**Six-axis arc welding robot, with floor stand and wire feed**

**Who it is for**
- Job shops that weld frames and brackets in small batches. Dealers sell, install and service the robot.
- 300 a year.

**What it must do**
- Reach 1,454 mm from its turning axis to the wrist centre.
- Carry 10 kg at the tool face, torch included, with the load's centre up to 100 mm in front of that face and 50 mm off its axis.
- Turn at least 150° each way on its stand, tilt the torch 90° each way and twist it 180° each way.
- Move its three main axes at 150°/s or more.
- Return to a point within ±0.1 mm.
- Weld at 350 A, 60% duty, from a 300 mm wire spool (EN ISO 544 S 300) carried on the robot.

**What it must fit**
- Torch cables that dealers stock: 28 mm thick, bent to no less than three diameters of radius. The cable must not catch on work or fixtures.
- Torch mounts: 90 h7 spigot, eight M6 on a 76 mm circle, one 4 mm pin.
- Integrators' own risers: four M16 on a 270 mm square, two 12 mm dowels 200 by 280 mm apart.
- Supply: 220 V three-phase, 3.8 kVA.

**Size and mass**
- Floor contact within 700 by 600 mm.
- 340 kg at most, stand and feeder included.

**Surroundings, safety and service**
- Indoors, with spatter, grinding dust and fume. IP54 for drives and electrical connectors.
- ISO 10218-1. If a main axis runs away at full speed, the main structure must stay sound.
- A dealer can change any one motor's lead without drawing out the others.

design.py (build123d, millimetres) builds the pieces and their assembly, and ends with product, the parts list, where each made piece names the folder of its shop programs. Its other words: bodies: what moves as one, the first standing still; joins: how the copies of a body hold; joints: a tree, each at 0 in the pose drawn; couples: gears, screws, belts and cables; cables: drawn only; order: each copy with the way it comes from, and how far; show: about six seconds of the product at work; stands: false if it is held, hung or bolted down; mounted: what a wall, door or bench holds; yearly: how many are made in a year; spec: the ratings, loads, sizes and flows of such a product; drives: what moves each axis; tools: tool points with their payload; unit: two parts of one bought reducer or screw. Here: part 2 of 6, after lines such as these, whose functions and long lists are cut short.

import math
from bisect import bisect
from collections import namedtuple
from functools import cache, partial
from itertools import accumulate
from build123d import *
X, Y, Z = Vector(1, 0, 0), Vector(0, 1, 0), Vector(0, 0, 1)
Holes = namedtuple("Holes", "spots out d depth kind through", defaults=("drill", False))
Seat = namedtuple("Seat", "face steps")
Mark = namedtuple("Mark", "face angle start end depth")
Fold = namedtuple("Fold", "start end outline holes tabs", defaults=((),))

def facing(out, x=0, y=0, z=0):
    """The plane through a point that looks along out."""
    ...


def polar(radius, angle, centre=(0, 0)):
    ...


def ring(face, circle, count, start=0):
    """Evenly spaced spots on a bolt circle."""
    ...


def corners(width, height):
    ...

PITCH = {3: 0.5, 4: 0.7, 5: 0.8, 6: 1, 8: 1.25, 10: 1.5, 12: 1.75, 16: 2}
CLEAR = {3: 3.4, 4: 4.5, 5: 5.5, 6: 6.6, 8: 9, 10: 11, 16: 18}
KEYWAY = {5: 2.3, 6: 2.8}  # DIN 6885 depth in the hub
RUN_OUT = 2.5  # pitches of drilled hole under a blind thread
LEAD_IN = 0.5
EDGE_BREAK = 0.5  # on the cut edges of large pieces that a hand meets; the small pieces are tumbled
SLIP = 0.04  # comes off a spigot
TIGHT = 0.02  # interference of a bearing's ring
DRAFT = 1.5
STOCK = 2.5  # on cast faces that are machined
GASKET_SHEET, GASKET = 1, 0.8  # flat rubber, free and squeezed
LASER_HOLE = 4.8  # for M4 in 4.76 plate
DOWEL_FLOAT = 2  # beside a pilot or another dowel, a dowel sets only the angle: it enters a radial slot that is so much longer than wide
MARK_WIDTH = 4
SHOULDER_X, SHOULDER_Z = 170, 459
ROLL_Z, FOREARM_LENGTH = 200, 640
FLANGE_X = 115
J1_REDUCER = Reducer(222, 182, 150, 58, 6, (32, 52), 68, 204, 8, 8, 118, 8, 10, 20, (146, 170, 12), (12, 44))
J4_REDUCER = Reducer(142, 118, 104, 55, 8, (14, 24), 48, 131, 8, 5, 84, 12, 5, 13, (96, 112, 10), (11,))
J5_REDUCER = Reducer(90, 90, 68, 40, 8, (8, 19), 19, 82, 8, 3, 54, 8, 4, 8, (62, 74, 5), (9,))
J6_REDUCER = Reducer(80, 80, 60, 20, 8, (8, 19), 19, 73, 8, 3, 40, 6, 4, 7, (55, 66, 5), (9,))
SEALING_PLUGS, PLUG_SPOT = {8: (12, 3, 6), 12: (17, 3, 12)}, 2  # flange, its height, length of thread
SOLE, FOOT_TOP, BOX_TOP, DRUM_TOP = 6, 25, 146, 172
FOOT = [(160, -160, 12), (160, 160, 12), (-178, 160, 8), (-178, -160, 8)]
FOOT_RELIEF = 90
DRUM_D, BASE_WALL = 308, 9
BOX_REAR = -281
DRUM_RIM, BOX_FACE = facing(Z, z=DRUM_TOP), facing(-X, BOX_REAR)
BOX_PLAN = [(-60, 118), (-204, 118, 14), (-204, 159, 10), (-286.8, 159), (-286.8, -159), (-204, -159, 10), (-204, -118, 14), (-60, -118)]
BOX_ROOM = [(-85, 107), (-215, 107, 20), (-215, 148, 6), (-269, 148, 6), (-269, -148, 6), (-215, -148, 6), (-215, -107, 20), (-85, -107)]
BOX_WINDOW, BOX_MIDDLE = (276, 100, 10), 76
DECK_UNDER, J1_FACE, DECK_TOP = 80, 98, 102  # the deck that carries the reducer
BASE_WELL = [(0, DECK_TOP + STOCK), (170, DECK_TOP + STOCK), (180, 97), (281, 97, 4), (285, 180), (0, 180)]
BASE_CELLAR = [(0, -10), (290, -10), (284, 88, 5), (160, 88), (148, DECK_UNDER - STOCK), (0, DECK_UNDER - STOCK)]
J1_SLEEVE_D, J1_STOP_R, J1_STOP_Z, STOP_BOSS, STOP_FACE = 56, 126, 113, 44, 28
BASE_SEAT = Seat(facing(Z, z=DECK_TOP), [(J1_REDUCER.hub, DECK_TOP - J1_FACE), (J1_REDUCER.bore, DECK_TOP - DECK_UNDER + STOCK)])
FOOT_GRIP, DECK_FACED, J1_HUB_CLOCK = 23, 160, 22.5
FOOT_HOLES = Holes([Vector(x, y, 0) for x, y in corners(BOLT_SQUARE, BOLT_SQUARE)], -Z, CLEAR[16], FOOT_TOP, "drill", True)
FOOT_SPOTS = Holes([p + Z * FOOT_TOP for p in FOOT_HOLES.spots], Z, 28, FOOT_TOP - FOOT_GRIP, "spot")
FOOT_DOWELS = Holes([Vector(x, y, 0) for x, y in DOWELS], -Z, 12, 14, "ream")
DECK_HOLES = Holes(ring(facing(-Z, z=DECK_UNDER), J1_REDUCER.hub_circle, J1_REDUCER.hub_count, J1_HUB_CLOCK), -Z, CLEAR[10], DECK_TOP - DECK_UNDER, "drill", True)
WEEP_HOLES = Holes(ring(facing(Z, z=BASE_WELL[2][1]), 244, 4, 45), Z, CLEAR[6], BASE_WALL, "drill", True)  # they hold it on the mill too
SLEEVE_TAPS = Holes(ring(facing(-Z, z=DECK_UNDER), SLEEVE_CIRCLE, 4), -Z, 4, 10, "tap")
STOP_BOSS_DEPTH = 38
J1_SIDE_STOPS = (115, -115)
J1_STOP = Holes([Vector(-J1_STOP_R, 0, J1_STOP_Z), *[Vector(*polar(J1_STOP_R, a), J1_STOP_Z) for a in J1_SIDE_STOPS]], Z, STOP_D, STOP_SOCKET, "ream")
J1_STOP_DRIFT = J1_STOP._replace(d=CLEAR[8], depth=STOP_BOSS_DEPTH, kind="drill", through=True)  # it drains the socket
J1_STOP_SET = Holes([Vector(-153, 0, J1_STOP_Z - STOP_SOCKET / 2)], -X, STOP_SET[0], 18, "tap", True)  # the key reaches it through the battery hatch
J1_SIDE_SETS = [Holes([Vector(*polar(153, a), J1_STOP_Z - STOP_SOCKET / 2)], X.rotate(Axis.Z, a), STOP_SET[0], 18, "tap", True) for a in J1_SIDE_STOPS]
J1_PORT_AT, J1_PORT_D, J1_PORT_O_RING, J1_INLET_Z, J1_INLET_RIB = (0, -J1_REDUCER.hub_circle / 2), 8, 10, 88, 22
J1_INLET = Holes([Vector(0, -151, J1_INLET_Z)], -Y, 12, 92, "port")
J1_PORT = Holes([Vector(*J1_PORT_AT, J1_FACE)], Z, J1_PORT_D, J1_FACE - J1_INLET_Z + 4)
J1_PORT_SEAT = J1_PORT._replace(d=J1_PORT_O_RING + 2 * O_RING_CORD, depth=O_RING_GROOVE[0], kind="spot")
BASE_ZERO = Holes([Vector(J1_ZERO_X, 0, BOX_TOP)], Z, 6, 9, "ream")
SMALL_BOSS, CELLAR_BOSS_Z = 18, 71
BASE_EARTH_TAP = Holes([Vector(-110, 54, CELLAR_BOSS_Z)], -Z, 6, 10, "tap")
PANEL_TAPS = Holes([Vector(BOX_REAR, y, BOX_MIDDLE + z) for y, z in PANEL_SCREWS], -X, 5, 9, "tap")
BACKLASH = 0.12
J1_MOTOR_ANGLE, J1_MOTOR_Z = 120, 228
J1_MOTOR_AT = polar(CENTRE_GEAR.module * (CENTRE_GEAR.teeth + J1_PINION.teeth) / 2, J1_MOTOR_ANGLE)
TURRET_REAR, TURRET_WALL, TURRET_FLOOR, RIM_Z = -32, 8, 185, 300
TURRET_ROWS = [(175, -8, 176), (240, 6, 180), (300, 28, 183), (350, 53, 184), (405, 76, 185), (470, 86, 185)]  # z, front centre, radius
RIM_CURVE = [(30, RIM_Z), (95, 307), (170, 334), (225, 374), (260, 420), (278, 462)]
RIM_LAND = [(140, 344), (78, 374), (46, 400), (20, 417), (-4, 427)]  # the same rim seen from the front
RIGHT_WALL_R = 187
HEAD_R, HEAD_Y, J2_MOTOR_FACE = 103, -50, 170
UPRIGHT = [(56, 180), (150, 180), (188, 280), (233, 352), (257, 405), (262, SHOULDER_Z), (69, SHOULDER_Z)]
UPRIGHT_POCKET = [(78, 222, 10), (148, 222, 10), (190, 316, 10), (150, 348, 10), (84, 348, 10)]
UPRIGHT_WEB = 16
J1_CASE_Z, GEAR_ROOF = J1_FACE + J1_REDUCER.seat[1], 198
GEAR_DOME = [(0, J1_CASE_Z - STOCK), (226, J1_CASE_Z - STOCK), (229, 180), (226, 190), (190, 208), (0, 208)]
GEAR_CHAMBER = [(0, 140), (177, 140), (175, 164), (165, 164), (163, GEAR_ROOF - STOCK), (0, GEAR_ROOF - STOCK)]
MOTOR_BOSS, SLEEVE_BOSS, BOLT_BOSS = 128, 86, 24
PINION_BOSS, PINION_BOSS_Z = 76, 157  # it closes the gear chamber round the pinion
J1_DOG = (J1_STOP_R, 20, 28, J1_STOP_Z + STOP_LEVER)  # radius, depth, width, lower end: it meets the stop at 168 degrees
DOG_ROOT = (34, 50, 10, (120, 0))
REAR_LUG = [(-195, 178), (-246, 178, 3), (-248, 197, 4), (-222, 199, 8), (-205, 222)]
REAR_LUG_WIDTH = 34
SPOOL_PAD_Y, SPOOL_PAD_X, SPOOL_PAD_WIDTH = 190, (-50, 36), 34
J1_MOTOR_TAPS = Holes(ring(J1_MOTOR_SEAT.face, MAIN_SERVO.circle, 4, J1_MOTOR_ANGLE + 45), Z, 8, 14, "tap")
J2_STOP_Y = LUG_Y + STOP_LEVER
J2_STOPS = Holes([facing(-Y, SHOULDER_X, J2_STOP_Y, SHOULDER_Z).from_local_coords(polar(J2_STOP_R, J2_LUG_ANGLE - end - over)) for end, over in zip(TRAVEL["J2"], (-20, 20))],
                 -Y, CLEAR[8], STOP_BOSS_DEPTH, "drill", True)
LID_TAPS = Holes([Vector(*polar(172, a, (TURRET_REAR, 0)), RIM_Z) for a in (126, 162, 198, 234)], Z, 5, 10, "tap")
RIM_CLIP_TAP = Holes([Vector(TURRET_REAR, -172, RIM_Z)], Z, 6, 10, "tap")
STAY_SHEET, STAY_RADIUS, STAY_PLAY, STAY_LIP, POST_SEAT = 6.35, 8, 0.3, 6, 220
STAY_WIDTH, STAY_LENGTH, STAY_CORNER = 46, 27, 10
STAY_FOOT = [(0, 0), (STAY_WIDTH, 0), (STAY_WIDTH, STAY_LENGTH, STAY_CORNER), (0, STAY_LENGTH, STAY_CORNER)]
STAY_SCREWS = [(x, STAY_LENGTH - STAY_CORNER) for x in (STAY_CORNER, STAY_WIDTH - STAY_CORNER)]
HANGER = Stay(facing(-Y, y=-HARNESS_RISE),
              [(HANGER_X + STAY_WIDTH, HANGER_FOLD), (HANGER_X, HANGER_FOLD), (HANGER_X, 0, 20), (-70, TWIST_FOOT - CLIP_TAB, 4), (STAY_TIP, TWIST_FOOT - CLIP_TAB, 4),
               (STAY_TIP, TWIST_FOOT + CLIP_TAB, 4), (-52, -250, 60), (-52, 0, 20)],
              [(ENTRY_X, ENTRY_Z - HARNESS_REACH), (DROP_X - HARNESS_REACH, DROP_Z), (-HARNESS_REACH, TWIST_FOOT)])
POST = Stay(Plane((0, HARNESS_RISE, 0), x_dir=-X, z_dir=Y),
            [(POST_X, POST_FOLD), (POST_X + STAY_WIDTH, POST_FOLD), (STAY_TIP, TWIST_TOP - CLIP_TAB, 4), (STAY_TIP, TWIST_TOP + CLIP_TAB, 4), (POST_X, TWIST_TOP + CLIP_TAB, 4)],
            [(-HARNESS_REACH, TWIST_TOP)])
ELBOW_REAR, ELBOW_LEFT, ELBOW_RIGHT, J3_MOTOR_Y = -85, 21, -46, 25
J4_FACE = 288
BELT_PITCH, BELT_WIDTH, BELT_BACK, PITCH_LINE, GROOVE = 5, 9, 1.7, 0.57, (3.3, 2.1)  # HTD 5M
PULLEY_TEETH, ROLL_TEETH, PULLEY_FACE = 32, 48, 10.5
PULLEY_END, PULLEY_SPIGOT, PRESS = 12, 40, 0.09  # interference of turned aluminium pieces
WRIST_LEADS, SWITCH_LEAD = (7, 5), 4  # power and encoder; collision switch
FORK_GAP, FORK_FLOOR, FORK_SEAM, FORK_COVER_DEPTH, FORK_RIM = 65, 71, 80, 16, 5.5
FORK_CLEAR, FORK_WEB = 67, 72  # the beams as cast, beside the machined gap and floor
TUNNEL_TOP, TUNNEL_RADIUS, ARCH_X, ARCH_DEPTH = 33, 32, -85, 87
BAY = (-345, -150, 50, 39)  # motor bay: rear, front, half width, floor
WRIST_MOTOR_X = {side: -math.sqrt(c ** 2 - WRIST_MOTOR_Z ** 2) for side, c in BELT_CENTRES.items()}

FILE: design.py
ROOT_HOLES = Holes([p for p in ring(facing(-X, J4_FACE - FOREARM_LENGTH), J4_REDUCER.hub_circle, J4_REDUCER.hub_count) if p.Z < TUNNEL_TOP - 6], -X, CLEAR[5], 14, "drill", True)
# Under each motor's sockets, wide enough for a plug and a finger
BAY_HOLE = Holes([Vector(x + side * 35, -side * 19.5, TUNNEL_TOP) for side, x in WRIST_MOTOR_X.items()], -Z, 25, BAY[3] - TUNNEL_TOP, "drill", True)
BAY_GROMMET = [(0, -7.5), (27.5, -7.5, 1), (27.5, -BAY_HOLE.depth), (BAY_HOLE.d, -BAY_HOLE.depth), (BAY_HOLE.d, 0), (30, 0), (30, 2, 0.5), (0, 2)]
BAY_LEADS = [Holes([Vector(0, y, 2)], Z, d, 9.5) for y, d in zip((-8, 8), WRIST_LEADS)]
TRUNNION_D, TRUNNION_PAD, TRUNNION_FLANGE = 40, 70, 3
FORK_SEATS = {s: Seat(facing(Y * s, y=s * FORK_FLOOR), [(TRUNNION_D, 10)]) for s in (1, -1)}
TRUNNION_FIXINGS = {s: Holes(ring(FORK_SEATS[s].face, J5_REDUCER.hub_circle, J5_REDUCER.hub_count), Y * s, d, FORK_FLOOR - FORK_GAP, kind, True) for s, d, kind in ((1, CLEAR[4], "drill"), (-1, 4, "tap"))}
J5_ZERO_AT, ZERO_LUG_Y = (60, 20), -76
ZERO_LUG = [(48, 16, 10), (*J5_ZERO_AT, 7.5)]
FORK_ZERO = Holes([Vector(J5_ZERO_AT[0], ZERO_LUG_Y, J5_ZERO_AT[1])], -Y, 4, -ZERO_LUG_Y - FORK_CLEAR, "ream", True)

# Wrist inputs, measured from the middle of the fork
INPUT_BEARING, INPUT_BEARING_Y = (10, 22, 6), 59  # C3 clearance, since both rings are pressed
TRUNNION_BORE, TRUNNION_SEAT = INPUT_BEARING[1] - TIGHT / 2, TRUNNION_D - SLIP / 2  # ground to M6 and g6, so that it slides in by hand
TRUNNION_SEAL = (13, 19, 3)
TRUNNION_END, TRUNNION_GROOVE = 56.5, (23, 57.9, INPUT_BEARING_Y)  # DIN 472 groove 22 x 1: the wave generator thrusts both ways, against the shoulder and against a ring in here
TRUNNION = [(TRUNNION_BORE, TRUNNION_END, 0.5), (TRUNNION_SEAT, TRUNNION_END, 0.5), (TRUNNION_SEAT, FORK_FLOOR), (66, FORK_FLOOR, 0.3), (66, FORK_FLOOR + TRUNNION_FLANGE, 0.3),
            (TRUNNION_SEAL[1], FORK_FLOOR + TRUNNION_FLANGE, 0.3), (TRUNNION_SEAL[1], FORK_FLOOR), (TRUNNION_BORE, FORK_FLOOR)]
TRUNNION_HOLES = Holes(ring(facing(Z, z=FORK_FLOOR + TRUNNION_FLANGE), J5_REDUCER.hub_circle, J5_REDUCER.hub_count), Z, CLEAR[4], TRUNNION_FLANGE, "drill", True)
# A screw through the shaft draws the wave generator against the shoulder, by a nut that is pressed into the generator's hub
DRAW_SEAT, GENERATOR_HUB, GENERATOR_HUB_Y = 86, 16, 45
INPUT_SHAFT = [(0, 48), (7.98, 48, 0.5), (7.98, 56), (10 + TIGHT / 2, 56), (10 + TIGHT / 2, FORK_FLOOR), (TRUNNION_SEAL[0], FORK_FLOOR, 0.3), (TRUNNION_SEAL[0], 74.5), (13.98, 75), (13.98, 89.5, 0.5), (0, 89.5)]
DRAW_HOLE = Holes([Z * INPUT_SHAFT[-1][1]], Z, CLEAR[3], INPUT_SHAFT[-1][1] - INPUT_SHAFT[0][1], "drill", True)
DRAW_SPOT = DRAW_HOLE._replace(d=6, depth=INPUT_SHAFT[-1][1] - DRAW_SEAT, kind="spot", through=False)
GENERATOR_NUT = [(3, 41), (14, 41, 0.5), (14, GENERATOR_HUB_Y), (8.04, GENERATOR_HUB_Y), (8.04, 47.7, 0.3), (3, 47.7)]
GENERATOR_TAP = Holes([Z * GENERATOR_NUT[-1][1]], Z, 3, GENERATOR_NUT[-1][1] - GENERATOR_NUT[0][1], "tap", True)
INPUT_END, INPUT_FLAT, CLIP_GROOVE = (8, 48, 56), 3, (8, 57.9, INPUT_BEARING_Y)
INPUT_KEY, INPUT_KEY_Y, KEY_SEAT = (12, 5), 82, 4  # DIN 6885 A 5 x 5 x 12; the seat's floor from the axis

# ---------------------------------------------------------------- Wrist
EAR_R, EAR_LEFT, EAR_RIGHT, SLOT_HALF, SLOT_X, NOSE_X = 51, 63, -57, 17, 19, 90
WRIST_BARREL = [(0, 10), (96, 10), (100, 44), (118, 50), (124, 58), (124, NOSE_X + 2 * STOCK), (0, NOSE_X + 2 * STOCK)]
CHEEK = [(53, -63.5, 4), (NOSE_X + 3 * STOCK, -63.5), (NOSE_X + 3 * STOCK, -30), (53, -30)]
CHEEK_HALF = 34
WRIST_ZERO = Holes([Vector(J5_ZERO_AT[0], CHEEK[0][1], J5_ZERO_AT[1])], -Y, FORK_ZERO.d, 7, "ream")
J5_INLET = -Z.rotate(Axis.Y, 36)  # turned so that both ports pass between the reducer's screws
J5_GREASE = [Holes([Y * 38 + way * EAR_R], way, 8, EAR_R - 18, "port") for way in (J5_INLET, -J5_INLET)]  # nipple and vent
J6_GREASE = [Holes([Vector(63, 0, -WRIST_BARREL[4][0] / 2)], -Z, 8, 18, "port"), Holes([Vector(PLUG_SPOT - EAR_R, -36, 0)], -X, 8, 7.5, "tap", True)]
FLANGE_BEARING, FLANGE_BEARING_X = (80, 100, 10), 68
LINER_D = 47
NOSE_SEAT = Seat(facing(X, NOSE_X), [(FLANGE_BEARING[1], NOSE_X - FLANGE_BEARING_X), (92, 32), (80, 66), (LINER_D, 71.5), (36, 82)])
NOSE_CIRCLE = 112
NOSE_TAPS = Holes(ring(NOSE_SEAT.face, NOSE_CIRCLE, 6, 30), X, 4, 10, "tap")
J5_SEAT = Seat(facing(Y, y=EAR_LEFT), [(J5_REDUCER.flange, EAR_LEFT - FORK_GAP + J5_REDUCER.length), (40, 34)])
J5_CASE_TAPS = Holes(ring(facing(Y, y=FORK_GAP - J5_REDUCER.length), J5_REDUCER.circle, J5_REDUCER.count, 22.5), Y, 3, 6, "tap")
J6_SEAT = Seat(facing(-Y, y=EAR_RIGHT), [(84, 31)])
EAR_CIRCLE, EAR_CAP_FACE, J6_FACE = 93, 64.3, 38
EAR_TAPS = Holes(ring(J6_SEAT.face, EAR_CIRCLE, 6, 30), -Y, 3, 8, "tap")
SUPPORT_BEARING = (TRUNNION_D, 52, 7)
EAR_CAP = [(80, 54, 0.3), (84 - SLIP, 54, 0.5), (84 - SLIP, 57), (102, 57), (102, EAR_CAP_FACE, 0.5), (52 - TIGHT, EAR_CAP_FACE, 0.3), (52 - TIGHT, 57), (80, 57)]
EAR_CAP_HOLES = Holes(ring(facing(Z, z=EAR_CAP_FACE), EAR_CIRCLE, 6, 30), Z, CLEAR[3], EAR_CAP_FACE + EAR_RIGHT, "drill", True)
EAR_CAP_SPOTS = EAR_CAP_HOLES._replace(d=6, depth=3.3, kind="spot", through=False)
J6_CASE_TAPS = Holes(ring(facing(Z, z=EAR_CAP_FACE), J6_REDUCER.circle, J6_REDUCER.count), Z, 3, EAR_CAP_FACE + EAR_RIGHT, "tap", True)
BEVEL_MODULE, BEVEL_PINION_TEETH, BEVEL_GEAR_TEETH, BEVEL_FACE = 3, 25, 24, 10
BEVEL_BACKLASH = 0.02  # in the mesh of the lapped pair: 2 minutes of arc, 0.03 at the contact tip
SHIM = 0.3  # nominal: picked at assembly, to set the bevel gears' backlash and to clamp the flange bearings
NOSE_CAP_FACE, FLANGE_SEAL = 104, (90, 100, 6)
NOSE_CAP = [(92, 88), (100 - SLIP, 88, 0.5), (100 - SLIP, NOSE_X + SHIM), (144, NOSE_X + SHIM), (144, 101), (123, 101), (118, NOSE_CAP_FACE), (100, NOSE_CAP_FACE, 0.5), (100, 97), (92, 97)]
NOSE_CAP_HOLES = Holes(ring(facing(Z, z=NOSE_CAP_FACE), NOSE_CIRCLE, 6, 30), Z, CLEAR[4], NOSE_CAP_FACE - NOSE_X - SHIM, "drill", True)
NOSE_CAP_SPOTS = NOSE_CAP_HOLES._replace(d=8, depth=6, kind="spot", through=False)
J6_MARK_ANGLE = 112.5
NOSE_MARK = Mark(facing(Z, z=NOSE_CAP_FACE), J6_MARK_ANGLE, 54, 65, 5)
# Tool flange of the hollow-wrist welders of this class, for their torch mounts: 90 h7, eight M6 on 76, a 4 H7 pin hole
FLANGE_BORE, LINER_SEAL, LINER_SEAL_X, BUSH_SEAT = 44, (48, 58, 4), 46, 59
FLANGE_PILOT, FLANGE_PIN_ANGLE = 90 - SLIP / 2, 67.5
BUSH_X = LINER_SEAL_X + LINER_SEAL[2]
FLANGE_SHAFT = [(64, 42), (64, 60), (80 + TIGHT, 60, 1), (80 + TIGHT, 88), (86, 88), (86, 90), (FLANGE_PILOT, 90), (FLANGE_PILOT, FLANGE_X, 1), (BUSH_SEAT, FLANGE_X, 0.5),
                (BUSH_SEAT, BUSH_X + 2), (LINER_SEAL[1], BUSH_X + 0.5), (LINER_SEAL[1], LINER_SEAL_X), (LINER_SEAL[0] + 1, LINER_SEAL_X)]
RING_GROOVE = (76.5, 65.35, FLANGE_BEARING_X)
FLANGE_CIRCLE = 76
FLANGE_TAPS = Holes(ring(facing(Z, z=FLANGE_X), FLANGE_CIRCLE, 8), Z, 6, 8.5, "tap")
FLANGE_PIN = Holes(ring(facing(Z, z=FLANGE_X), FLANGE_CIRCLE, 1, FLANGE_PIN_ANGLE), Z, 4, 6, "ream")
# A lip seal in the flange shaft runs on the ground liner and closes the gear chamber; a plastic bush keeps it in, and keeps the torch cable off the steel
LINER_SEAT, LINER_END = NOSE_X - NOSE_SEAT.steps[2][1], BUSH_X + 0.3
LINER = [(FLANGE_BORE, SLOT_X, 0.8), (LINER_D + 0.07, SLOT_X, 0.3), (LINER_D + 0.07, LINER_SEAT), (51, LINER_SEAT), (51, 26), (LINER_SEAL[0], 26), (LINER_SEAL[0], LINER_END, 0.8), (FLANGE_BORE, LINER_END, 0.5)]
BUSH_NOSE, BUSH_BORE = FLANGE_BORE - 0.5, 41
FLANGE_BUSH = [(BUSH_BORE, SLOT_X, 0.6), (BUSH_NOSE, SLOT_X, 0.3), (BUSH_NOSE, LINER_END + 0.5), (57, LINER_END + 0.5, 0.5), (57, FLANGE_X - 30), (BUSH_SEAT + PRESS, FLANGE_X - 28),
               (BUSH_SEAT + PRESS, FLANGE_X - 0.2), (BUSH_BORE, FLANGE_X - 0.2, 1.5)]

# ---------------------------------------------------------------- Torch
ADAPTER_FACE, INSULATOR, MOUNT_CIRCLE, MOUNT_FOOT = 127, 3, 66, 8
ADAPTER = [(90, FLANGE_X - 3, 0.5), (95, FLANGE_X - 3, 0.5), (95, ADAPTER_FACE, 1.5), (44, ADAPTER_FACE, 0.5), (44, FLANGE_X), (90, FLANGE_X)]
ADAPTER_HOLES = Holes(ring(facing(Z, z=ADAPTER_FACE), FLANGE_CIRCLE, 8), Z, CLEAR[6], ADAPTER_FACE - FLANGE_X, "drill", True)
ADAPTER_SPOTS = ADAPTER_HOLES._replace(d=11, depth=6.5, kind="spot", through=False)
ADAPTER_PIN = Holes(ring(facing(Z, z=ADAPTER_FACE), FLANGE_CIRCLE, 1, FLANGE_PIN_ANGLE), Z, 4.02, ADAPTER_FACE - FLANGE_X)  # a radial slot
MOUNT_TAPS = Holes(ring(facing(Z, z=ADAPTER_FACE), MOUNT_CIRCLE, 4, 22.5), Z, 5, ADAPTER_FACE - FLANGE_X, "tap", True)
MOUNT_PIN_ANGLE = -22.5
MOUNT_PINS = Holes(ring(facing(Z, z=ADAPTER_FACE), MOUNT_CIRCLE, 2, MOUNT_PIN_ANGLE), Z, 6, 7, "ream")
ADAPTER_MARK = Mark(facing(-Z, z=ADAPTER[0][1]), -J6_MARK_ANGLE, 45, 51, 7)
MOUNT_X = ADAPTER_FACE + INSULATOR
# Torch and feeder carry welding current. Each of their screws, tightened to 4 N m on a steel washer, passes through a glass-epoxy bush that reaches through the insulator
BUSHED_HOLE, BUSH_COLLAR, COLLAR_D, BUSH_WASHER = 7, 2.5, 14, (5.3, 10, 0, 1)
BUSH_END, BUSH_STACK = 0.2 - MOUNT_FOOT - INSULATOR, BUSH_COLLAR + BUSH_WASHER[-1]
INSULATING_BUSH = [(5.2, BUSH_END), (BUSHED_HOLE - 0.1, BUSH_END, 0.3), (BUSHED_HOLE - 0.1, 0), (COLLAR_D, 0), (COLLAR_D, BUSH_COLLAR), (5.2, BUSH_COLLAR)]
MOUNT_WINDOW, MOUNT_WINDOW_END, KEY_HOLE = 16, 48, 6
TORCH_MOUNT = [(0, 0), (80, 0), (80, 52), (82, 52), (82, 59), (78, 59), (77, 76), (74, 76), (74, 78), (76, 78), (76, 84), (62, 94), (61, 104), (57, 104), (57, 107), (60, 107), (60, 116, 3),
               (44, 118), (43, 128), (40, 128), (40, 131), (42, 131), (40, 146, 4), (0, 146)]
MOUNT_FLUTE, MOUNT_FLUTE_ANGLES = 7, (52.5, 82.5)
NECK_D, NECK_START, NECK_STRAIGHT, NECK_RADIUS, NECK_BEND, NECK_END = 17, 146, 95, 60, 35, 14
NOZZLE = [(8, 0), (25, 0, 1), (25, 42), (19, 70), (16, 70), (21, 42), (21, 10), (8, 10)]
CONTACT_TIP = [(1.4, 0), (8, 0), (8, 10), (14, 10), (14, 34), (8, 40), (8, 62), (5, 68), (1.4, 68)]

# ---------------------------------------------------------------- Wire feeder
BRACKET_SHEET, BRACKET_RADIUS, BRACKET_Y = 4.76, 6, 30
BRACKET_FOOT, BRACKET_TOP = ELBOW_REAR - BRACKET_SHEET - BRACKET_RADIUS, 110
FEEDER_BRACKET = [(BRACKET_FOOT, -56), (BRACKET_FOOT, 52), (BRACKET_FOOT - 4, 56, 2), (-66, 96, 8), (-12, 98, 4), (-6, BRACKET_TOP), (-236, BRACKET_TOP), (-254, 96, 6),
                  (-250, 68, 6), (-205, 62, 60), (-142, 14, 90), (-114, -56, 5)]
FEEDER_X, FEEDER_SCREWS = -108, [(x, y) for x in (-50, 50) for y in (-40, -22)]
SHELF_Z, FOLD_Y = BRACKET_TOP + BRACKET_RADIUS + BRACKET_SHEET, BRACKET_Y - BRACKET_SHEET - BRACKET_RADIUS
BRACKET_TAPS = Holes([Vector(ELBOW_REAR, y, z) for y in (-26, 4) for z in (-38, 34)], -X, 6, 15, "tap")
SPARE_FIXING = Holes([Vector(-178, 101, 0)], -Z, CLEAR[5], BRACKET_SHEET, "drill", True)
VALVE, VALVE_AT, VALVE_SCREWS = (24, 34, 24), (-218, -28), 20
FEEDER_FOLDS = [
    Fold(*FEEDER_BRACKET[0:2], [(0, 0), (108, 0), (108, 58, 6), (0, 58, 6)], [(p.Z + 56, FOLD_Y - p.Y, 7) for p in BRACKET_TAPS.spots]),
    Fold(*FEEDER_BRACKET[5:7], [(0, 0), (230, 0), (230, 70, 6), (0, 70, 6)],
         [(-6 - FEEDER_X - x, FOLD_Y - y, CLEAR[5]) for x, y in FEEDER_SCREWS] + [(-6 - VALVE_AT[0], FOLD_Y - VALVE_AT[1] + k * VALVE_SCREWS / 2, LASER_HOLE) for k in (-1, 1)])]
FEEDER_SOLE = SHELF_Z + INSULATOR - ROLL_Z
FEEDER_FOOT, FEEDER_FOOT_Y, FEEDER_FOOT_HEIGHT = (168, 70, 5), -13, 8
FEEDER_FRAME = [(-86, FEEDER_SOLE + 2, 4), (82, FEEDER_SOLE + 2, 4), (50, -50, 10), (84, -10, 8), (84, 20, 8), (30, 62, 20), (-20, 92, 14), (-62, 64, 10), (-86, 40, 8)]
FEEDER_FRAME_Y, FEEDER_RECESS = (10, 34), [(-80, -62, 4), (-40, -62), (-40, 34), (-80, 34, 4)]
FEEDER_GEAR_CASE = [(0, 30), (132, 30), (146, 46), (146, 53), (143, 53), (143, 55), (146, 55), (146, 62, 3), (0, 62)]
FEEDER_RIB, FEEDER_RIB_ANGLES = [(58, 32), (82, 32), (82, 37), (72, 52), (58, 52)], (105, 125, 145, 215, 235, 255)  # from the frame to the gear case
FEEDER_MOTOR = [(0, 62), (126, 62), (126, 88, 3), (106, 90), (102, 110, 6), (0, 110)]
FEED_ROLL, FEED_ROLLS = [(0, -8), (14, -8), (14, -6), (36, -6, 1), (36, -1), (34.5, 0), (36, 1), (36, 10), (10, 10), (10, 22), (0, 22)], (44, 37)
FEEDER_OUTLET = [(0, 70), (16, 70), (16, 84), (30, 84), (30, 104, 2), (22, 104), (22, 112), (32, 112), (32, 128, 2), (0, 128)]
FEEDER_INLET = [(3, 79), (8, 79), (8, 86), (14, 86), (14, 98), (19, 98), (19, 122), (12, 128), (10, 146), (3, 146)]
FEEDER_HANDLE, FEEDER_HANDLE_X = [(0, 7), (8, 7), (8, 52), (18, 52), (21, 98, 3), (0, 98)], -73
FEEDER_TIE_BOLTS = Holes(ring(facing(Y, y=FEEDER_MOTOR[0][1]), 114, 4, 45), Y, 5, 14)
BRUSH_CAP, BRUSH_CAP_Y, BRUSH_CAP_ANGLES = [(0, 57), (12, 57), (12, 63), (22, 63), (22, 72, 2), (12, 72), (12, 78, 1), (0, 78)], 75, (120, 150)
FEEDER_TAPS = [FEEDER_TIE_BOLTS, Holes([Vector(x, FEEDER_FRAME_Y[0], z) for x, z in corners(*FEED_ROLLS)], -Y, 10, 15), Holes([X * FEEDER_OUTLET[2][1]], X, 16, 18),
               Holes([-X * FEEDER_INLET[2][1]], -X, 8, 8.5), Holes([Vector(FEEDER_HANDLE_X, 0, 16)], Z, 8, 11)]
FEEDER_PLUG, FEEDER_PLUG_AT, FEEDER_PLUG_ANGLE, FEEDER_PLUG_SCREWS = (96, 26, 24), (-268, 91), 161, (-40, -24)

# ---------------------------------------------------------------- Spool holder: x to the rear, y up
SPOOL_SHEET, SPOOL_RADIUS, SPOOL_LEAN, SPOOL_WIDTH = 4.76, 6, 20.5, 154
SPOOL_AT, SPOOL_TOP = (77, 430), 187
SPOOL_HEAD = [polar(k * SPOOL_WIDTH / 2, -SPOOL_LEAN, polar(SPOOL_TOP, 90 - SPOOL_LEAN, SPOOL_AT)) for k in (1, -1)]
SPOOL_BRACKET = [(-94, 192, 4), (-62, 177, 10), (65, 177, 4), *SPOOL_HEAD]
COUPLING_AT, BUSH_CIRCLE = (-36, 48), 34
SPOOL_TAB = Fold((-66, 84), (-66, 12), [(0, 0), (72, 0), (72, 14, 4), (0, 14, 4)], [])
SPOOL_FOLDS = [Fold(*SPOOL_HEAD, [(0, 0), (SPOOL_WIDTH, 0), (SPOOL_WIDTH, 84, 6), SPOOL_TAB.start, SPOOL_TAB.end, (0, 12, 4)],
                    [(*COUPLING_AT, 20.5)] + [(COUPLING_AT[0] + k * BUSH_CIRCLE / 2, COUPLING_AT[1], 4) for k in (-1, 1)], [SPOOL_TAB])]
BUSH_HEIGHT, COUPLING_THREAD = 10, 24
COUPLING_BUSH = [(12, BUSH_HEIGHT - COUPLING_THREAD), (20, BUSH_HEIGHT - COUPLING_THREAD, 0.5), (20, 0), (46, 0), (46, BUSH_HEIGHT, 1.5), (12, BUSH_HEIGHT)]
BUSH_HOLES = Holes(ring(facing(Z, z=BUSH_HEIGHT), BUSH_CIRCLE, 2), Z, CLEAR[4], BUSH_HEIGHT, "drill", True)
COUPLING = [(4, -COUPLING_THREAD), (12, -COUPLING_THREAD), (12, 0), (21, 0), (21, 16), (16, 16), (16, 24), (20, 24), (20, 42, 1), (15, 42), (15, 50), (4, 50)]
CUP_D, CUP_DEPTH, CUP_WALL, CUP_DRAFT, CUP_EDGE, SPINDLE_HOLE = 318, 110, 2, 3, 10, 15
# The wire leaves by a gap in the rim. From a full or an empty spool, and from either of its flanges, it clears the edges by 10 or more
WIRE_GAP, WIRE_GAP_ANGLE, WIRE_GAP_FLOOR, WIRE_GAP_RADIUS = 74, 20, 22, 12
COVER_PIN_R = 56  # a pin keeps the gap toward the coupling
COVER_PIN = Holes([Vector(SPOOL_AT[0], SPOOL_AT[1] + COVER_PIN_R, 0)], -Z, 6, SPOOL_SHEET, "ream", True)
# The hub takes an EN ISO 544 S 300 spool: 103 wide, bore 50.5, a 10 hole for the pin at 44.5. The nut locks on the spindle's shoulder, and the bowed washer brakes the hub.
HUB_FACE, HUB_END, SPINDLE_SHOULDER, NUT_LENGTH = 18, 122, 124.5, 24
DRAG_WASHER, DRAG_PRELOAD = (21, 36, 0.6), 0.3
# The spindle's shoulder is clamped on the bracket, steel on steel, and shuts the screw's threadlocker in. The cover lies round it under a rubber washer.
SPINDLE_SEAT, SPINDLE_FLANGE, SPINDLE_D = 24, 44, 19.8
SPINDLE = [(0, -4), (14.8, -4, 0.5), (14.8, 0), (SPINDLE_SEAT, 0), (SPINDLE_SEAT, CUP_WALL + GASKET), (SPINDLE_FLANGE, CUP_WALL + GASKET, 0.5), (SPINDLE_FLANGE, 8, 0.5), (SPINDLE_D, 8),
           (SPINDLE_D, SPINDLE_SHOULDER, 0.3), (10, SPINDLE_SHOULDER), (10, SPINDLE_SHOULDER + NUT_LENGTH, 1), (0, SPINDLE_SHOULDER + NUT_LENGTH)]
SPINDLE_RELIEF = (7.6, SPINDLE_SHOULDER, SPINDLE_SHOULDER + 3.15)
SPINDLE_TAP = Holes([Vector(0, 0, -4)], -Z, 10, 20, "tap")
SPOOL_HUB = [(20, 8, 0.5), (130, 8, 1), (130, HUB_FACE, 2), (50, HUB_FACE), (50, HUB_END, 2), (20, HUB_END, 0.5)]
HUB_PIN = Holes([Vector(44.5, 0, 8)], -Z, 8, 10, "ream", True)
HUB_POCKETS = Holes(ring(facing(Z, z=HUB_FACE), 2 * HUB_PIN.spots[0].X, 8)[1:], Z, 28, 5, "spot")  # they leave a rim and ribs
NUT_TOP, NUT_FLUTE, NUT_FLUTE_R, NUT_FLUTES = 36, 19.05, 30, 6
DRAG_NUT = [(0, 0), (64, 0, 1), (64, 6, 1), (52, 8), (50, NUT_TOP, 2), (0, NUT_TOP)]
NUT_TAP = Holes([Vector()], -Z, 10, NUT_LENGTH + 1, "tap")


# ================================================================ Features
def broken(profile):
    """A turned outline with its chamfers drawn out, as (radius, z)."""
    points, result = [Vector(c[0] / 2, c[1]) for c in profile], []
    for k, (corner, p) in enumerate(zip(profile, points)):
        near = (points[k - 1], points[(k + 1) % len(points)])
        result += [p + (q - p).normalized() * corner[2] for q in near] if len(corner) > 2 else [p]
    return [(p.X, p.Y) for p in result]


def flat(outline):
    """A face from corners, rounded where they have a radius."""
    points = [c[:2] for c in outline]
    area = sum(a[0] * b[1] - a[1] * b[0] for a, b in zip(points, points[1:] + points[:1]))
    with BuildSketch() as sketch:
        Polygon(*(points if area > 0 else points[::-1]), align=None)
        for x, y, radius in (c for c in outline if len(c) > 2):
            fillet(sketch.vertices().sort_by_distance((x, y, 0))[0], radius)
    return sketch.sketch


def taut(rounds, grow=0):
    """The face inside a line drawn taut round the rounds, anticlockwise."""
    rounds = [(x, y, r + grow) for x, y, r in rounds]
    pairs = list(zip(rounds, rounds[1:] + rounds[:1]))
    normals = [math.degrees(math.atan2(b[1] - a[1], b[0] - a[0]) - math.acos((a[2] - b[2]) / math.dist(a[:2], b[:2]))) for a, b in pairs]
    with BuildSketch() as sketch:
        with BuildLine():
            for k, (a, b) in enumerate(pairs):
                sweep_angle = (normals[k] - normals[k - 1]) % 360 - 360 * (a[2] < 0)
                ThreePointArc(*[polar(a[2], normals[k - 1] + sweep_angle * f, a) for f in (0, 0.5, 1)])
                Line(polar(a[2], normals[k], a), polar(b[2], normals[k], b))
        make_face()
    return sketch.sketch


def pad(width, height, radius, at=(0, 0), angle=0):
    with BuildSketch() as sketch:
        with Locations(at):
            RectangleRounded(width, height, radius, rotation=angle) if radius else Rectangle(width, height, rotation=angle)
    return sketch.sketch


def discs(d, *spots):
    with BuildSketch() as sketch:
        with Locations(*(spots or [(0, 0)])):
            Circle(d / 2)
    return sketch.sketch


def raised(sketch, plane, start, end, taper=0, mode=Mode.ADD):
    """Extrudes a sketch from one offset of a plane to another, narrowing by the taper."""
    boss = extrude(sketch, abs(end - start), Z, taper=taper, mode=Mode.PRIVATE)
    add(plane.offset(start) * (boss if end > start else boss.mirror(Plane.XY)), mode=mode)


def sideways(sketch, start, end, taper=0, mode=Mode.ADD):
    """Extrudes an (x, z) sketch from one y to another."""
    raised(sketch, Plane.XZ, -start, -end, taper, mode)


def turned(profile, at=Plane.XY, mode=Mode.ADD):
    """Revolves a turned outline about a plane's normal."""
    revolve(Plane(at.origin, at.x_dir, -at.y_dir) * flat(broken(profile)), Axis(at.origin, at.z_dir), mode=mode)


def band(bore, outside, start, end):
    return [(bore, start), (outside, start), (outside, end), (bore, end)]


def faced(face, d, height=3 * STOCK):
    """Takes the stock off a round face."""
    turned(band(0, d, 0, height), face, Mode.SUBTRACT)


def blended(casting, radius):
    """Fillets the line where the last feature meets the casting."""
    fillet(casting.edges(Select.NEW), radius)


def lands(shape, face):
    """A piece's faces that lie in a machined plane."""
    return [land for land in shape.faces().filter_by(face) if abs(face.to_local_coords(land.center()).Z) < 0.01]


def deburred(piece, *faces):
    """Breaks the outer edges of machined faces."""
    for face in faces:
        for rim in [land.outer_wire().edges() for land in lands(piece, face)]:
            if len(rim) > 1:
                chamfer(rim, EDGE_BREAK)
            else:
                wedge = [(2 * (rim[0].radius + out * EDGE_BREAK), up * EDGE_BREAK) for out, up in ((-2, 1), (1, -2), (1, 1))]
                turned(wedge, facing(face.z_dir, *rim[0].arc_center), Mode.SUBTRACT)

def roofed(face, pull, half, angle=DRAFT):
    """Drafts an end both ways from the parting, so that it meets the face half away from it."""
    for side in (pull, -pull):
        split(bisect_by=Plane(face.origin + side * half, z_dir=face.z_dir + side * math.tan(math.radians(angle))), keep=Keep.BOTTOM)


def bored(*seats):
    """Stepped bores, each step with a lead-in."""
    for seat in seats:
        profile, top = [(0, 0)], 0
        for d, depth in seat.steps:
            profile += [(d + 2 * LEAD_IN, -top), (d, -top - LEAD_IN), (d, -depth)]
            top = depth
        turned(profile + [(0, -top)], seat.face, Mode.SUBTRACT)


def unreamed(d):
    """The stock drill that goes before a reamer."""
    return d - (0.2 if d <= 13 else 0.5)


def hole_steps(holes):
    """Diameters and depths of a hole; a port is a short thread with its tap drill carried through."""
    if holes.kind == "port":
        return [(holes.d, 1.5 * holes.d), (round(holes.d - PITCH[holes.d], 1), holes.depth)]
    if holes.kind == "tap" and not holes.through:
        return [(holes.d, holes.depth), (round(holes.d - PITCH[holes.d], 1), holes.depth + RUN_OUT * PITCH[holes.d])]
    if holes.kind == "ream" and not holes.through:
        return [(holes.d, holes.depth), (unreamed(holes.d), holes.depth + 1)]
    return [(holes.d, holes.depth)]


def drilled(*patterns):
    tools = []
    for holes in patterns:
        profile = [(0, 0)]
        for d, depth in hole_steps(holes):
            profile += [(d, profile[-1][1]), (d, -depth)]
        with BuildPart() as hole:
            turned(profile + [(0, profile[-1][1])])
        tools += [facing(holes.out, *spot) * hole.part for spot in holes.spots]
    add(tools, mode=Mode.SUBTRACT)


def slotted(holes, angle):
    """Slots for dowels, which lie at an angle on their face."""
    with BuildSketch(mode=Mode.PRIVATE) as slot:
        SlotCenterToCenter(DOWEL_FLOAT, holes.d, angle)
    for spot in holes.spots:
        raised(slot.sketch, facing(holes.out, *spot), 0, -holes.depth, mode=Mode.SUBTRACT)


def plug_spot(port):
    """The spot face for a sealing plug's flange."""
    return Holes([spot + port.out * PLUG_SPOT for spot in port.spots], port.out, SEALING_PLUGS[port.d][0] + 2, PLUG_SPOT, "spot")


def notched(*marks):
    """Zero marks: radial slots that are open at a rim."""
    for mark in marks:
        with BuildSketch() as slot:
            with Locations(polar((mark.start + mark.end) / 2, mark.angle)):
                SlotCenterToCenter(mark.end - mark.start, MARK_WIDTH, mark.angle)
        raised(slot.sketch, mark.face, 0, -mark.depth, mode=Mode.SUBTRACT)


def keyway(bore, width, start, end):
    reach = bore / 2 + KEYWAY[width]
    raised(pad(reach, width, 0, (reach / 2, 0)), Plane.XY, start, end, mode=Mode.SUBTRACT)


def flank(module, teeth, backlash, radius):
    """Half the angle of the gap between two 20 degree involute teeth, at a radius."""
    pitch_r, pressure = module * teeth / 2, math.radians(20)
    roll = math.acos(min(1, pitch_r * math.cos(pressure) / radius))
    return math.degrees(math.pi / 2 / teeth + backlash / 2 / pitch_r + math.tan(roll) - roll - math.tan(pressure) + pressure)


def tooth_gap(module, teeth, half_angle):
    """One gap of a gear, on +x, from half its angle at each radius."""
    radii = [module * (teeth / 2 + k) for k in (-1.25, -1, -0.8, -0.6, -0.3, 0, 0.4, 0.8, 1.2)]
    upper = [polar(r, half_angle(r)) for r in radii]
    lower = [(x, -y) for x, y in upper]
    with BuildSketch() as sketch:
        with BuildLine():
            Spline(*lower)
            Line(lower[-1], upper[-1])
            Spline(*upper[::-1])
            Line(upper[0], lower[0])
        make_face()
    return sketch.sketch


def toothed(gear, start=0):
    """Spur teeth, one of them on +x."""
    with BuildSketch(Plane.XY.offset(start)) as gaps:
        gap = tooth_gap(gear.module, gear.teeth, partial(flank, gear.module, gear.teeth, BACKLASH))
        with PolarLocations(0, gear.teeth, 180 / gear.teeth):
            add(gap)
    extrude(gaps.sketch, gear.width, dir=Z, mode=Mode.SUBTRACT)


def grooved(d, teeth):
    """The grooves of a toothed pulley."""
    width, depth = GROOVE
    with BuildSketch() as grooves:
        with PolarLocations(d / 2 - depth + width, teeth):
            SlotOverall(2 * width, width)
    extrude(grooves.sketch, PULLEY_FACE, mode=Mode.SUBTRACT)


def bevel_cone(teeth, mate):
    """A bevel gear with its apex at the origin: the plane of its heel, its virtual tooth count, and the toe's scale."""
    cone, length = math.atan2(teeth, mate), BEVEL_MODULE * math.hypot(teeth, mate) / 2
    heel = Plane((0, 0, length / math.cos(cone)), x_dir=(math.cos(cone), 0, -math.sin(cone)), z_dir=(math.sin(cone), 0, math.cos(cone)))
    return heel, teeth / math.cos(cone), 1 - BEVEL_FACE / length


def bevel_flank(teeth, mate, radius):
    """Half the angle of the gap between two 20 degree spherical involute teeth, at a radius in the plane of the heel."""
    heel, cone = bevel_cone(teeth, mate)[0], math.atan2(teeth, mate)
    base = math.asin(math.sin(cone) * math.cos(math.radians(20)))

    def involute(slope):
        slope = max(slope, base)
        return math.acos(math.cos(slope) / math.cos(base)) / math.sin(base) - math.acos(math.tan(base) / math.tan(slope))

    angle = 0
    for _ in range(4):
        p = heel.from_local_coords(polar(radius, angle))
        wanted = (math.pi + BEVEL_BACKLASH / BEVEL_MODULE) / 2 / teeth + involute(math.radians(p.get_angle(Z))) - involute(cone)
        angle += math.degrees(wanted - math.atan2(p.Y, p.X)) * math.cos(cone)
    return angle


def bevel_rim(teeth, mate):
    """The turned outline of the teeth: toe root, toe tip, heel tip, heel root."""
    heel, virtual, toe = bevel_cone(teeth, mate)
    root, tip = (heel.from_local_coords((BEVEL_MODULE * (virtual / 2 + k), 0)) for k in (-1.5, 1))
    return [(round(2 * p.X, 2), round(p.Z, 2)) for p in (root * toe, tip * toe, tip, root)]


def bevel_toothed(teeth, mate, start=0):
    heel, virtual, toe = bevel_cone(teeth, mate)
    gap = (heel * tooth_gap(BEVEL_MODULE, virtual, partial(bevel_flank, teeth, mate))).wire()
    ends = [gap.transform_geometry(Matrix([[f, 0, 0, 0], [0, f, 0, 0], [0, 0, f, 0]])) for f in (toe - 0.03, 1.03)]
    with PolarLocations(0, teeth, start):
        add(Solid.make_loft(ends, ruled=True), mode=Mode.SUBTRACT)


def fold_plane(fold, sheet, radius):
    """The outer face of a flange folded square up: x along the fold, y up from the end of the bend."""
    along = (Vector(fold.end) - Vector(fold.start)).normalized()
    out = along.cross(Z)
    return Plane(Vector(fold.start) + (out + Z) * (sheet + radius), x_dir=along, z_dir=out)


def folded(fold, sheet, radius, plate=Location()):
    """Adds a bend and its flange to the edge of a plate that lies on z = 0; the flange's own tabs are folded the same way."""
    plane, length = Plane(plate * fold_plane(fold, sheet, radius).location), math.dist(fold.start, fold.end)
    edge = Plane(plane.origin, plane.x_dir, plane.y_dir) * pad(length, sheet, 0, (length / 2, sheet / 2))
    revolve(edge, Axis(plane.offset(-sheet - radius).origin, plane.x_dir), 90)
    raised(flat(fold.outline), plane, -sheet, 0)
    for x, y, d in fold.holes:
        raised(discs(d, (x, y)), plane, -sheet, 0, mode=Mode.SUBTRACT)
    for tab in fold.tabs:
        start, end = ((x, -y) for x, y in (tab.end, tab.start))
        folded(tab._replace(start=start, end=end), sheet, radius, plane.location * Rot(X=180))


def stay_fold(stay):
    return Fold(*stay.outline[:2], STAY_FOOT, [(x, y, CLEAR[6]) for x, y in STAY_SCREWS])


def stay_seat(stay):
    """The plane under a stay's foot, looking into the casting."""
    return Plane(stay.face.location * fold_plane(stay_fold(stay), STAY_SHEET, STAY_RADIUS).location)


def stay_pad():
    return pad(STAY_WIDTH + 2 * STAY_LIP, STAY_LENGTH + STAY_LIP, STAY_LIP / 2, (STAY_WIDTH / 2, (STAY_LENGTH + STAY_LIP) / 2))


def stay_recess():
    """It runs out of the pad on the side of the bend."""
    return pad(STAY_WIDTH + 2 * STAY_PLAY, STAY_LENGTH + STAY_CORNER + 2 * STAY_PLAY, STAY_CORNER, (STAY_WIDTH / 2, (STAY_LENGTH - STAY_CORNER) / 2))


def stay_taps(stay):
    return Holes([stay_seat(stay).from_local_coords(spot) for spot in STAY_SCREWS], -stay_seat(stay).z_dir, 6, 12, "tap")


def clip_taps(stay):
    return Holes([Vector(spot) for spot in stay.clips], -Z, 6, STAY_SHEET, "tap", True)


def section(x, y0, y1, z0, z1, n, mid, slope):
    """The outline across X at x: y0 to y1 wide at height mid, z0 to z1 high; n is its fullness above and below, slope its draft."""
    y, half, edges = (y0 + y1) / 2, (y1 - y0) / 2, []
    for high, power in zip((z1 - mid, z0 - mid), n):
        lean = min(slope * abs(high), 0.6 * half)
        turns = [k * math.pi / 400 for k in range(401)]
        rise = [abs(math.sin(t)) ** (2 / power) if 0 < k < 400 else 0 for k, t in enumerate(turns)]
        fine = [Vector(x, y + (half - lean * r) * math.copysign(abs(math.cos(t)) ** (2 / power), math.cos(t)), mid + high * r) for t, r in zip(turns, rise)]
        run = [0, *accumulate((b - a).length for a, b in zip(fine, fine[1:]))]
        spots = [(bisect(run, s := run[-1] * k / 12) - 1, s) for k in range(1, 12)]
        points = [fine[0], *(fine[i] + (fine[i + 1] - fine[i]) * ((s - run[i]) / (run[i + 1] - run[i])) for i, s in spots), fine[-1]]
        ways = [Vector(0, -lean, way * high).normalized() * (run[-1] / 12) for way in (1, -1)]
        edges.append(Edge.make_spline(points, ways, parameters=list(range(13)), scale=False))
    return Wire(edges)


def barrel_end(row, depth):
    """Rows that close a link round its joint."""
    x, y0, y1, z0, z1, n, mid = row
    y, rows = (y0 + y1) / 2, []
    for f in (0.12, 0.2, 0.3, 0.4, 0.5, 0.6, 0.7, 0.8, 0.87, 0.93, 0.97, 0.99, 1):
        fz = 1 - (1 - f) ** 4 * 1.3
        rows.append((x + depth * (1 - math.sqrt(1 - f * f)), y + (y0 - y) * f, y + (y1 - y) * f, mid + (z0 - mid) * fz, mid + (z1 - mid) * fz, n, mid))
    return rows


def even(rows, count):
    """Rows at even steps, on curves that pass through the given ones and never overshoot them."""
    table = [(*r[:5], *r[5], r[6]) for r in rows]
    steps = [math.hypot(b[0] - a[0], max(abs(v - u) for u, v in zip(a[1:5], b[1:5]))) for a, b in zip(table, table[1:])]
    rates = [[(v - u) / h for u, v in zip(a, b)] for a, b, h in zip(table, table[1:], steps)]
    slopes = [rates[0], *([2 * p * q / (p + q) if p * q > 0 else 0 for p, q in zip(a, b)] for a, b in zip(rates, rates[1:])), rates[-1]]
    result = []
    for i in range(count):
        s, k = i * sum(steps) / (count - 1), 0
        while k < len(steps) - 1 and s > steps[k]:
            s, k = s - steps[k], k + 1
        t, h = s / steps[k], steps[k]
        r = [(1 + 2 * t) * (1 - t) ** 2 * a + t * (1 - t) ** 2 * h * p + t * t * (3 - 2 * t) * b + t * t * (t - 1) * h * q for a, b, p, q in zip(table[k], table[k + 1], slopes[k], slopes[k + 1])]
        result.append((*r[:5], (r[5], r[6]), r[7]))
    return result


def lofted(rows, at, count):
    """A smooth, drafted solid through rows of sections."""
    rows = even(rows, count)
    near = [(rows[max(k - 1, 0)], rows[min(k + 1, count - 1)]) for k in range(count)]
    steep = [min(math.hypot(1, max(abs(b[1] - a[1]), abs(b[2] - a[2])) / (b[0] - a[0])), 4) for a, b in near]
    return Solid.make_loft([at * section(*r, math.tan(math.radians(2 * DRAFT)) * s) for r, s in zip(rows, steep)])


def plan(spots):
    return [(p.X, p.Y) for p in spots]


def side_view(spots):
    return [(p.X, p.Z) for p in spots]


# ================================================================ Castings: the skin, the cored room, then the machining
@cache
def base_skin():
    with BuildPart() as box:
        raised(flat(BOX_PLAN), Plane.XY, SOLE, BOX_TOP, DRAFT)
        fillet([e for e in box.edges().group_by(Axis.Z)[-1] if abs(e.center().Y) > 1], 6)
    with BuildPart() as foot:
        raised(flat(FOOT), Plane.XY, SOLE, -STOCK, DRAFT)
        raised(pad(FOOT_RELIEF + 10, 400, 0), Plane.XY, -STOCK, SOLE, 30, Mode.SUBTRACT)
        raised(flat(FOOT), Plane.XY, SOLE, FOOT_TOP, DRAFT)
        fillet(foot.edges().group_by(Axis.Z)[-1], 2)
        turned([(0, FOOT_TOP), (DRUM_D + 6, FOOT_TOP), (DRUM_D - 2, FOOT_TOP + 6), (0, FOOT_TOP + 6)])
    with BuildPart() as skin:
        turned([(0, SOLE), (DRUM_D + 1, SOLE), (DRUM_D - 7, DRUM_TOP + STOCK), (0, DRUM_TOP + STOCK)])
        add(box.part)
        blended(skin, 12)
        add(foot.part)
        turned(BASE_WELL, mode=Mode.SUBTRACT)
        raised(pad(STOP_BOSS - 2, STOP_BOSS + 2, 6, (-J1_STOP_R - 1, 0)), Plane.XY, DECK_UNDER, J1_STOP_Z + STOCK, DRAFT)
        for a in J1_SIDE_STOPS:
            raised(pad(STOP_BOSS - 2, STOP_BOSS + 2, 6, polar(J1_STOP_R + 1, a), a), Plane.XY, DECK_UNDER, J1_STOP_Z + STOCK, DRAFT)
    return skin.part


@cache
def base_room():
    with BuildPart() as room:
        raised(flat(BOX_ROOM), Plane.XY, SOLE + BASE_WALL, BOX_TOP - BASE_WALL)
        fillet(room.edges().filter_by(Plane.XY), 4)
        turned(band(0, DRUM_D - 8, DECK_UNDER + 4, DRUM_TOP), mode=Mode.SUBTRACT)
        turned(BASE_CELLAR)
        raised(pad(STOP_BOSS + 2, STOP_BOSS - 4, 8, (-J1_STOP_R - 4, 0)), Plane.XY, J1_STOP_Z, J1_STOP_Z - STOP_BOSS_DEPTH, DRAFT, Mode.SUBTRACT)
        for a in J1_SIDE_STOPS:
            raised(pad(STOP_BOSS + 2, STOP_BOSS - 4, 8, polar(J1_STOP_R + 4, a), a), Plane.XY, J1_STOP_Z, J1_STOP_Z - STOP_BOSS_DEPTH, DRAFT, Mode.SUBTRACT)
        raised(discs(SMALL_BOSS, *plan(BASE_ZERO.spots)), Plane.XY, BOX_TOP, BOX_TOP - BASE_ZERO.depth - 7, DRAFT, Mode.SUBTRACT)
        raised(discs(SMALL_BOSS, *plan(BASE_EARTH_TAP.spots)), Plane.XY, J1_FACE, CELLAR_BOSS_Z, DRAFT, Mode.SUBTRACT)
        raised(stay_pad(), stay_seat(HANGER), J1_FACE - CELLAR_BOSS_Z, -STOCK, DRAFT, Mode.SUBTRACT)
        raised(pad(J1_INLET_RIB, 110, 4, (0, -110)), Plane.XY, J1_FACE, DECK_UNDER - STOCK, DRAFT, Mode.SUBTRACT)
        raised(pad(*BOX_WINDOW, (0, BOX_MIDDLE)), Plane.YZ, BOX_REAR - 10, BOX_REAR + 20)
    return room.part


def make_base():
    with BuildPart() as base:
        add(base_skin())
        add(base_room(), mode=Mode.SUBTRACT)
        for face in (facing(-Z), DRUM_RIM, BOX_FACE):
            split(bisect_by=face, keep=Keep.BOTTOM)
        deburred(base, DRUM_RIM, BOX_FACE)
        faced(BASE_SEAT.face, J1_REDUCER.body)
        faced(facing(-Z, z=DECK_UNDER), DECK_FACED)
        for spot in J1_STOP.spots:
            faced(facing(Z, *spot), STOP_FACE)
        raised(stay_recess(), stay_seat(HANGER), -2 * STOCK, 0, mode=Mode.SUBTRACT)
        bored(BASE_SEAT)
        drilled(J1_STOP, J1_INLET, J1_PORT_SEAT)
        drilled(J1_STOP_SET, *J1_SIDE_SETS, plug_spot(J1_INLET), J1_PORT)
        drilled(FOOT_HOLES, FOOT_SPOTS, FOOT_DOWELS, DECK_HOLES, SLEEVE_TAPS, J1_STOP_DRIFT, BASE_ZERO, PANEL_TAPS, WEEP_HOLES, stay_taps(HANGER), BASE_EARTH_TAP)
    return base.part


def turret_bowl(inset):
    """The bowl that flares forward to the shoulder; on the arm's side it stays round."""
    with BuildPart() as clearing:
        raised(pad(400, 300, 0, (200, HEAD_Y + 4 + inset - 150)), Plane.XY, 0, 2 * RIM_Z)
        turned([(0, 0), (2 * (RIGHT_WALL_R - inset - 8), 0), (2 * (RIGHT_WALL_R - inset + 8), 2 * RIM_Z), (0, 2 * RIM_Z)], mode=Mode.SUBTRACT)
    with BuildPart() as bowl:
        loft([Plane.XY.offset(z) * taut([(TURRET_REAR, 0, r), (front, 0, r)], -inset) for z, front, r in TURRET_ROWS])
        add(clearing.part, mode=Mode.SUBTRACT)
    return bowl.part


@cache
def turret_room():
    with BuildPart() as room:
        add(turret_bowl(TURRET_WALL))
        split(bisect_by=Plane.XY.offset(TURRET_FLOOR))
    return room.part


def motor_pad():
    """The bosses of the J1 motor and of its screws."""
    with BuildSketch() as sketch:
        add(discs(MOTOR_BOSS, J1_MOTOR_AT))
        add(discs(BOLT_BOSS, *plan(J1_MOTOR_TAPS.spots)))
    return sketch.sketch


def above(curve, back, **ends):
    """What lies over a curve of the rim."""
    with BuildSketch() as sketch:
        with BuildLine():
            Spline(*curve, **ends)
            Polyline(curve[-1], (curve[-1][0], 2 * RIM_Z), (back, 2 * RIM_Z), (back, curve[0][1]), curve[0])
        make_face()
    return sketch.sketch


@cache
def turret_casting():
    with BuildPart() as head:
        sideways(discs(2 * HEAD_R, (SHOULDER_X, SHOULDER_Z)), HEAD_Y - STOCK, STOCK)
        fillet(head.edges().filter_by(GeomType.CIRCLE), 7)
    dog_r, dog_depth, dog_width, dog_end = J1_DOG
    with BuildPart() as turret:
        add(turret_bowl(0))
        fillet(turret.edges().group_by(Axis.Z)[0], 4)
        add(turret_room(), mode=Mode.SUBTRACT)
        sideways(above(RIM_CURVE, -RIM_Z, tangents=[(1, 0), (0.3, 1)]), -RIM_Z, RIM_Z, mode=Mode.SUBTRACT)
        raised(above(RIM_LAND, RIM_Z), Plane.YZ, 0, RIM_Z, mode=Mode.SUBTRACT)
        raised(pad(600, 200, 0, (0, HEAD_Y - 96)), Plane.XY, RIM_Z, 2 * RIM_Z, mode=Mode.SUBTRACT)
        sideways(flat(UPRIGHT), HEAD_Y + 4, -3)
        sideways(flat(UPRIGHT_POCKET), HEAD_Y + 4, -3 - UPRIGHT_WEB, 3, Mode.SUBTRACT)
        fillet(turret.faces(Select.LAST).sort_by(Axis.Y)[-1].edges(), 5)
        add(head.part)
        sideways(discs(STOP_BOSS, *side_view(J2_STOPS.spots)), J2_STOP_Y - STOCK, J2_STOP_Y + STOP_BOSS_DEPTH, DRAFT)
        turned(GEAR_DOME)
        blended(turret, 3)
        raised(discs(PINION_BOSS, J1_MOTOR_AT), Plane.XY, TURRET_FLOOR - 2, PINION_BOSS_Z, DRAFT)
        raised(motor_pad(), Plane.XY, TURRET_FLOOR - 2, J1_MOTOR_Z + STOCK, DRAFT)
        raised(discs(SLEEVE_BOSS), Plane.XY, TURRET_FLOOR - 2, J1_MOTOR_Z - 2, DRAFT)
        raised(stay_pad(), stay_seat(POST), POST_SEAT - TURRET_FLOOR + 2, -STOCK, DRAFT)
        raised(discs(SMALL_BOSS, *plan(LID_TAPS.spots + RIM_CLIP_TAP.spots)), Plane.XY, RIM_Z, RIM_Z - 22, 5)
        for x in SPOOL_PAD_X:
            raised(pad(SPOOL_PAD_WIDTH, 30, 6, (x, SPOOL_PAD_Y - 10)), Plane.XY, RIM_Z, TURRET_FLOOR - 4, 1.2)
        raised(pad(*DOG_ROOT), Plane.XY, TURRET_FLOOR - 2, J1_CASE_Z + 2, 1.2)
        raised(pad(dog_depth, dog_width, 4, (dog_r, 0)), Plane.XY, TURRET_FLOOR - 2, dog_end, DRAFT)
        sideways(flat(REAR_LUG), -REAR_LUG_WIDTH / 2, REAR_LUG_WIDTH / 2)
        turned(GEAR_CHAMBER, mode=Mode.SUBTRACT)
    return turret.part
